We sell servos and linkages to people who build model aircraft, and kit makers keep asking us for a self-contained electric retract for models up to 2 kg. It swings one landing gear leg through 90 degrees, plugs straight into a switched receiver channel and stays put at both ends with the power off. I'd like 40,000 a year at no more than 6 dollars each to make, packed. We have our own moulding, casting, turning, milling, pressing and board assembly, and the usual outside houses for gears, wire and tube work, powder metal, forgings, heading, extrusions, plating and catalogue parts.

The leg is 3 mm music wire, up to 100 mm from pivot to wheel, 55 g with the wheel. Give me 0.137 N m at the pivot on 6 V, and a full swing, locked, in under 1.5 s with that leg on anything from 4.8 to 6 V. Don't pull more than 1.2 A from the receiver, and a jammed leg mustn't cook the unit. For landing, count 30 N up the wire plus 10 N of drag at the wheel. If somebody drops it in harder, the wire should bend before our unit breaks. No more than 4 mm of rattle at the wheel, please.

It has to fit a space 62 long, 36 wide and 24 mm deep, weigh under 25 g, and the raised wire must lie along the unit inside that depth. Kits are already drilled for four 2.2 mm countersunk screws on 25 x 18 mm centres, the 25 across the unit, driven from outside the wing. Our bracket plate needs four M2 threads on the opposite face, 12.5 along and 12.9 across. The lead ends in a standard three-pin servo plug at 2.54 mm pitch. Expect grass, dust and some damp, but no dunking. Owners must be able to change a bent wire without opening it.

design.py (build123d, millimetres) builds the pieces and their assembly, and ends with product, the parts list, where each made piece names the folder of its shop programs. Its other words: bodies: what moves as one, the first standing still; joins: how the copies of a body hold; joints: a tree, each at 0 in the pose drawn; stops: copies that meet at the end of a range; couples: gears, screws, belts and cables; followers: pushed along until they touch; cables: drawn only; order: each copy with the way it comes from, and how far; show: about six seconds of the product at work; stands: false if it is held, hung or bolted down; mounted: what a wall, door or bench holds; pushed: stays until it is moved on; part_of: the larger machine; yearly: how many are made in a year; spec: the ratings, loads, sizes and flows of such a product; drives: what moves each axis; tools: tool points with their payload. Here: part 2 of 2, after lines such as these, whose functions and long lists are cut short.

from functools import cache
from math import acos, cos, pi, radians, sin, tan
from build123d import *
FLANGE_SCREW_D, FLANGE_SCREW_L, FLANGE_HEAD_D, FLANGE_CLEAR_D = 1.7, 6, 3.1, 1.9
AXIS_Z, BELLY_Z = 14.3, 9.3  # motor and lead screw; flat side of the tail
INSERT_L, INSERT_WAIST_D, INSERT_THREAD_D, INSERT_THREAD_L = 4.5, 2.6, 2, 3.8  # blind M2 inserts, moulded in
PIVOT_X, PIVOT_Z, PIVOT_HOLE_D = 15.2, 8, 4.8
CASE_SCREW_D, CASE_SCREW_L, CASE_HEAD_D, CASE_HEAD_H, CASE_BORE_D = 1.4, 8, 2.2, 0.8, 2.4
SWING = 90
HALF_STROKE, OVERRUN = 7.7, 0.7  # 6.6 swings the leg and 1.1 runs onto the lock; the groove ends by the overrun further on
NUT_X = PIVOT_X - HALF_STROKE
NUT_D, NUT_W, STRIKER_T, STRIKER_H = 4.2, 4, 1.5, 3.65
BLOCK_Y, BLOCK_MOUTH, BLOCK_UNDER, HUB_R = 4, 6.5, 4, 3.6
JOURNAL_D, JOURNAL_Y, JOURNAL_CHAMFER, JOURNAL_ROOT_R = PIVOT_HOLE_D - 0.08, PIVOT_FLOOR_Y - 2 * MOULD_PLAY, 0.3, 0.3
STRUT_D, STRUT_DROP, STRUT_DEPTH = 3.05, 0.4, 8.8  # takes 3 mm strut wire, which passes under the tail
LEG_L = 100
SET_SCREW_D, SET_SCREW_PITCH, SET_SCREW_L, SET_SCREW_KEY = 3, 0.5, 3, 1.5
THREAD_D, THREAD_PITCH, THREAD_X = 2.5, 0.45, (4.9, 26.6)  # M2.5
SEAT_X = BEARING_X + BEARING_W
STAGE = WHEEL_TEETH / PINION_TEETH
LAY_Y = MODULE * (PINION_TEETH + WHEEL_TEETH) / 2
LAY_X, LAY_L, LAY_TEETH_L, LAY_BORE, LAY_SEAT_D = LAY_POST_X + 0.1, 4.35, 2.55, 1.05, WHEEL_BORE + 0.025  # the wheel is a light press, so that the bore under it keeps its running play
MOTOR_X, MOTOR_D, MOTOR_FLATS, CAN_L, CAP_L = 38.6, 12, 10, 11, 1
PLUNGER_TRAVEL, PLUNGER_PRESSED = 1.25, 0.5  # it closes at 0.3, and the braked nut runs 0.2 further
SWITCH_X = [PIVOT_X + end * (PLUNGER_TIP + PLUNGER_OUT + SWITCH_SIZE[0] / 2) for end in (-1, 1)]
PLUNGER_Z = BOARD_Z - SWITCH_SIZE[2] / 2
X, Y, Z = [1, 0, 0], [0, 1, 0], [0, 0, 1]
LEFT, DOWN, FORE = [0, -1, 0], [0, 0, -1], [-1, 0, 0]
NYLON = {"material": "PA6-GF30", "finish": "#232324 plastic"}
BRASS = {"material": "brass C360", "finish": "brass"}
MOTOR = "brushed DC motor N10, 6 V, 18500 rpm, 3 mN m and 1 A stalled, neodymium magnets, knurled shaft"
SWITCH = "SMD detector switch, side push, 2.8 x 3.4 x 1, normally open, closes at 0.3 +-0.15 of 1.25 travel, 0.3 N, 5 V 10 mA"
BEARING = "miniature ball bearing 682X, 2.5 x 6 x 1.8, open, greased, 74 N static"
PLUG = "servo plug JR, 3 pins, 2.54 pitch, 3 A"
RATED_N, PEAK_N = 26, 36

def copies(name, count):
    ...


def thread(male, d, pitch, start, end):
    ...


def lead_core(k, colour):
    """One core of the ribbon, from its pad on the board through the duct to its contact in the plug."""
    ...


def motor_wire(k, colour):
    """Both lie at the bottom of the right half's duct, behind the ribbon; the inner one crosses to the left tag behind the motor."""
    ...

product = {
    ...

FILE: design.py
    "pieces": {
        "Right housing": {"folder": "right_housing", **NYLON},
        "Left housing": {"folder": "left_housing", **NYLON},
        "Flange": {"folder": "flange", **NYLON},
        "Trunnion": {"folder": "trunnion", "material": "aluminium A380", "finish": "aluminium", "threads": [thread(False, SET_SCREW_D, SET_SCREW_PITCH, [0, side * JOURNAL_Y, 0], [0, 0, 0]) for side in (-1, 1)]},
        "Nut": {"folder": "nut", "material": "sintered steel 4605, hardened", "finish": "steel", "threads": [thread(False, THREAD_D, THREAD_PITCH, [-NUT_D / 2, 0, 0], [NUT_D / 2, 0, 0])]},
        "Lead screw": {"folder": "lead_screw", "material": "cold-heading steel C10C", "finish": "steel", "threads": [thread(True, THREAD_D, THREAD_PITCH, [0, 0, THREAD_X[0]], [0, 0, THREAD_X[1]])]},
        "Screw gear": {"folder": "screw_gear", **BRASS},
        "Layshaft wheel": {"folder": "layshaft_wheel", **BRASS},
        "Layshaft pinion": {"folder": "layshaft_pinion", "material": "phosphor bronze", "finish": "bronze"},
        "Motor pinion": {"folder": "motor_pinion", **BRASS},
        "Board": {"folder": "board", "material": "FR4", "finish": "green"},
        "Layshaft pin": {"bought": "ISO2338 1x8"},
        "Bearing inner ring": {"bought": BEARING, "material": "steel", "finish": "steel", "grams": 0.07},
        "Bearing outer ring": {"bought": BEARING, "material": "steel", "finish": "steel", "grams": 0.14},
        "Motor can": {"bought": MOTOR, "material": "steel", "finish": "zinc steel", "grams": 2.5},
        "Motor cap": {"bought": MOTOR, "material": "PA6", "finish": "black plastic", "grams": 0.2},
        "Motor rotor": {"bought": MOTOR, "material": "steel", "finish": "steel", "grams": 1.3},
        "End switch": {"bought": SWITCH, "material": "PBT", "finish": "white plastic", "grams": 0.02},
        "Switch plunger": {"bought": SWITCH, "material": "PBT", "finish": "black plastic", "grams": 0.002},
        "Insert": {"bought": "knurled blind insert for moulding in, M2, 3 x 4.5", "material": "brass", "finish": "brass", "grams": 0.15, "threads": [thread(False, INSERT_THREAD_D, 0.4, [0, 0, 0], [0, 0, -INSERT_THREAD_L])]},
        "Set screw": {"bought": "ISO4026 M3x3", "finish": "blackened steel"},
        "Case screw": {"bought": "thread-forming pan head screw 1.4 x 8, cross recess", "material": "steel", "finish": "blackened steel", "grams": 0.1, "threads": [thread(True, CASE_SCREW_D, -0.45, [0, 0, 0], [0, 0, -CASE_SCREW_L])]},
        "Flange screw": {"bought": "thread-forming countersunk screw 1.7 x 6, cross recess", "material": "steel", "finish": "nickel", "grams": 0.1, "threads": [thread(True, FLANGE_SCREW_D, -0.6, [0, 0, -0.7], [0, 0, -FLANGE_SCREW_L])]},
        "Plug shell": {"bought": PLUG, "material": "PA6", "finish": "#2c2c2e plastic", "grams": 0.2},
        "Plug contact": {"bought": PLUG, "material": "phosphor bronze", "finish": "gold", "grams": 0.06},
    },
    "bodies": {
        "frame": ["Right housing-1"],
        "trunnion": ["Trunnion-1", *copies("Set screw", 2)],
        "nut": ["Nut-1"],
        "screw": ["Lead screw-1", "Screw gear-1", "Bearing inner ring-1"],
        "layshaft": ["Layshaft pinion-1", "Layshaft wheel-1"],
        "rotor": ["Motor rotor-1", "Motor pinion-1"],
        "up plunger": ["Switch plunger-1"],
        "down plunger": ["Switch plunger-2"],
    },
    "joins": [
        ["Screw gear-1", "Lead screw-1", "press"],
        ["Layshaft wheel-1", "Layshaft pinion-1", "press"],
        ["Motor pinion-1", "Motor rotor-1", "press"],
        *[[name, "Board-1", "solder"] for name in copies("End switch", 2)],
        *[[f"{side} housing-1", name, "overmould"] for name, side in zip(copies("Insert", 4), ("Right", "Right", "Left", "Left"))],
    ],
    "joints": [
        {"name": "leg", "type": "hinge", "on": "frame", "moves": "trunnion", "at": [PIVOT_X, 0, PIVOT_Z], "axis": Y, "range": [0, SWING]},
        {"name": "nut", "type": "slide", "on": "frame", "moves": "nut", "at": [NUT_X, 0, AXIS_Z], "axis": X, "range": [-OVERRUN, 2 * HALF_STROKE + OVERRUN]},
        {"name": "screw", "type": "hinge", "on": "frame", "moves": "screw", "at": [SEAT_X, 0, AXIS_Z], "axis": X},
        {"name": "layshaft", "type": "hinge", "on": "frame", "moves": "layshaft", "at": [LAY_X, LAY_Y, AXIS_Z], "axis": X},
        {"name": "rotor", "type": "hinge", "on": "frame", "moves": "rotor", "at": [MOTOR_X, 0, AXIS_Z], "axis": X},
        {"name": "up switch", "type": "slide", "on": "frame", "moves": "up plunger", "at": [SWITCH_X[0], 0, PLUNGER_Z], "axis": FORE, "range": [-PLUNGER_PRESSED, PLUNGER_TRAVEL - PLUNGER_PRESSED]},
        {"name": "down switch", "type": "slide", "on": "frame", "moves": "down plunger", "at": [SWITCH_X[1], 0, PLUNGER_Z], "axis": X, "range": [0, PLUNGER_TRAVEL]},
    ],
    # Listed from the nut back to the motor, which is what drives them
    "couples": [
        {"follows": "screw", "drive": "nut", "ratio": -360 / THREAD_PITCH, "between": ["Lead screw-1", "Nut-1"]},
        {"follows": "layshaft", "drive": "screw", "ratio": -STAGE, "between": ["Layshaft pinion-1", "Screw gear-1"]},
        {"follows": "rotor", "drive": "layshaft", "ratio": -STAGE, "between": ["Motor pinion-1", "Layshaft wheel-1"]},
    ],
    "followers": [
        {"joint": "leg", "between": ["Trunnion-1", "Nut-1"], "pushed": True},
        {"joint": "up switch", "between": ["Switch plunger-1", "Nut-1"], "toward": -1},
        {"joint": "down switch", "between": ["Switch plunger-2", "Nut-1"], "toward": -1},
    ],
    "stops": [
        {"joint": "leg", "at": 0, "between": ["Trunnion-1", "Right housing-1"]},
        {"joint": "leg", "at": SWING, "between": ["Trunnion-1", "Right housing-1"]},
    ],
    # Motor, bridge, shunt and lead have 6.4 ohms. At 2.97 mN m an ampere x 4.52 x 0.9, against 0.232 mN m a newton in the greased thread and the bearing,
    # the nut gives 52 N an ampere above the 0.1 A of the idle train. Unloaded it runs at 28.5 mm/s: the swing takes 0.46 s at 6 V and 0.6 s at 4.8 V.
    # Rated, for the length of a stroke: 26 N on 0.6 A at 11 mm/s, which the fork makes 0.137 N m; at 4.8 V, 0.108 N m takes 0.5 A.
    # Peak: where the jam cut-off acts, 36 N at 6 V and 28 N at 4.8 V; it would stall at 44 and 34 N.
    "drives": [{"joint": "nut", "by": ["Motor can-1", "Motor rotor-1"], "rated": RATED_N, "peak": PEAK_N, "speed": 28.5, "brake": False}],
    # The owner's strut and wheel, which take 8 N at the nut
    "tools": [{"on": "Trunnion-1", "at": [PIVOT_X + LEG_L, 0, PIVOT_Z - STRUT_DROP], "payload_kg": 0.055}],
    # Rails: 4.8 to 6 V from the receiver by the red and brown cores (28 AWG, 1.4 A; plug 3 A), 0.1 A idle, 0.25 A lifting the leg and 0.94 A stalled; 3.3 V, 5 mA from the board's regulator for the logic.
    # Motor: the board's bridge of four MOSFETs (2.9 A), each with a gate drive of its own, by the red and the black wire to its tags. Command: the orange core, to a timer input of the STM8.
    # End switches: soldered to the board, each on its own input. They close 0.9 +-0.35 after the lock has, and as far before the groove ends; the bridge then shorts the motor, which stops within 0.2.
    # Jam: the controller reads a shunt on an analogue input, and cuts the bridge at 85 % of the starting current, or 3 s after the start.
    # It has no holding brake, encoder, fan or stop button: without power the thread and the cam hold the leg.
    "cables": [lead_core(-1, "#7a4430 plastic"), lead_core(0, "#dc2c1c plastic"), lead_core(1, "#f5a020 plastic"), motor_wire(0, "black plastic"), motor_wire(1, "red plastic")],
    # The right half lies open in a nest. The nylon is moulded over the inserts, not slid on; gears, thread and cam are greased
    "order": [
        {"put": ["Right housing-1"]},
        {"put": ["Insert-1", "Insert-2"], "from": Z, "travel": 6},
        {"group": "layshaft", "steps": [{"put": ["Layshaft pinion-1"]}, {"put": ["Layshaft wheel-1"], "from": X, "travel": 4}, {"put": ["Layshaft pin-1"], "from": X, "travel": 9}]},
        {"put": ["@layshaft"], "from": LEFT, "travel": 10},
        # Nothing is loose on the screw. One gripper holds it by the flats of the nut's left lug, the other the trunnion by its left journal
        {"group": "drive", "steps": [
            {"put": ["Lead screw-1"]},
            {"put": ["Bearing inner ring-1", "Bearing outer ring-1"], "from": X, "travel": 8},
            {"put": ["Screw gear-1"], "from": X, "travel": 6},
            {"put": ["Nut-1"], "from": FORE, "travel": 8},
            {"put": ["Trunnion-1"], "from": DOWN, "travel": 8},
        ]},
        {"put": ["@drive"], "from": LEFT, "travel": 16},
        {"group": "motor", "steps": [{"put": ["Motor can-1", "Motor cap-1", "Motor rotor-1"]}, {"put": ["Motor pinion-1"], "from": FORE, "travel": 4}]},
        {"group": "board", "steps": [{"put": ["Board-1"]}, *[{"put": [f"End switch-{k}", f"Switch plunger-{k}"], "from": DOWN, "travel": 3} for k in (1, 2)]]},
        # Lead and motor wires are soldered on the bench. Motor and board go in together, one in each gripper; the wires and then the ribbon are pressed in behind the nips
        {"put": ["@motor", "@board"], "from": LEFT, "travel": 14},
        {"group": "cover", "steps": [{"put": ["Left housing-1"]}, {"put": ["Insert-3", "Insert-4"], "from": Z, "travel": 6}]},
        {"put": ["@cover"], "from": LEFT, "travel": 14},
        {"put": copies("Case screw", 4), "from": LEFT, "travel": 13},
        {"put": ["Flange-1"], "from": DOWN, "travel": 5},
        {"put": copies("Flange screw", 4), "from": DOWN, "travel": 8},
        {"put": ["Set screw-1"], "from": LEFT, "travel": 8},
        {"put": ["Set screw-2"], "from": Y, "travel": 8},
        {"put": ["Plug shell-1", *copies("Plug contact", 3)], "from": LEFT, "travel": 10},
    ],
    "show": [{"move": {"nut": 2 * HALF_STROKE}, "seconds": 2, "steady": True}, {"move": {"nut": 2 * HALF_STROKE}, "seconds": 1.5}, {"move": {"nut": 0}, "seconds": 2, "steady": True}],
    "stands": False,
    "mounted": ["Flange-1"],
    "part_of": "model aircraft",
    "spec": {
        "grams": 20,
        "volts": 6,
        "work": [{"drive": "nut", "by": "motor", "out": "leg", "travel": SWING, "newtons": 137, "rated": RATED_N}],
        # Half of a 2 kg model at 3 g along the strut, and a third of that as drag at the wheel
        "loads": [{"on": "Trunnion-1", "newtons": 30, "way": FORE, "at": [PIVOT_X + BLOCK_MOUTH, 0, PIVOT_Z - STRUT_DROP]}, {"joint": "leg", "newton_metres": 10 * LEG_L / 1000}],
    },
}
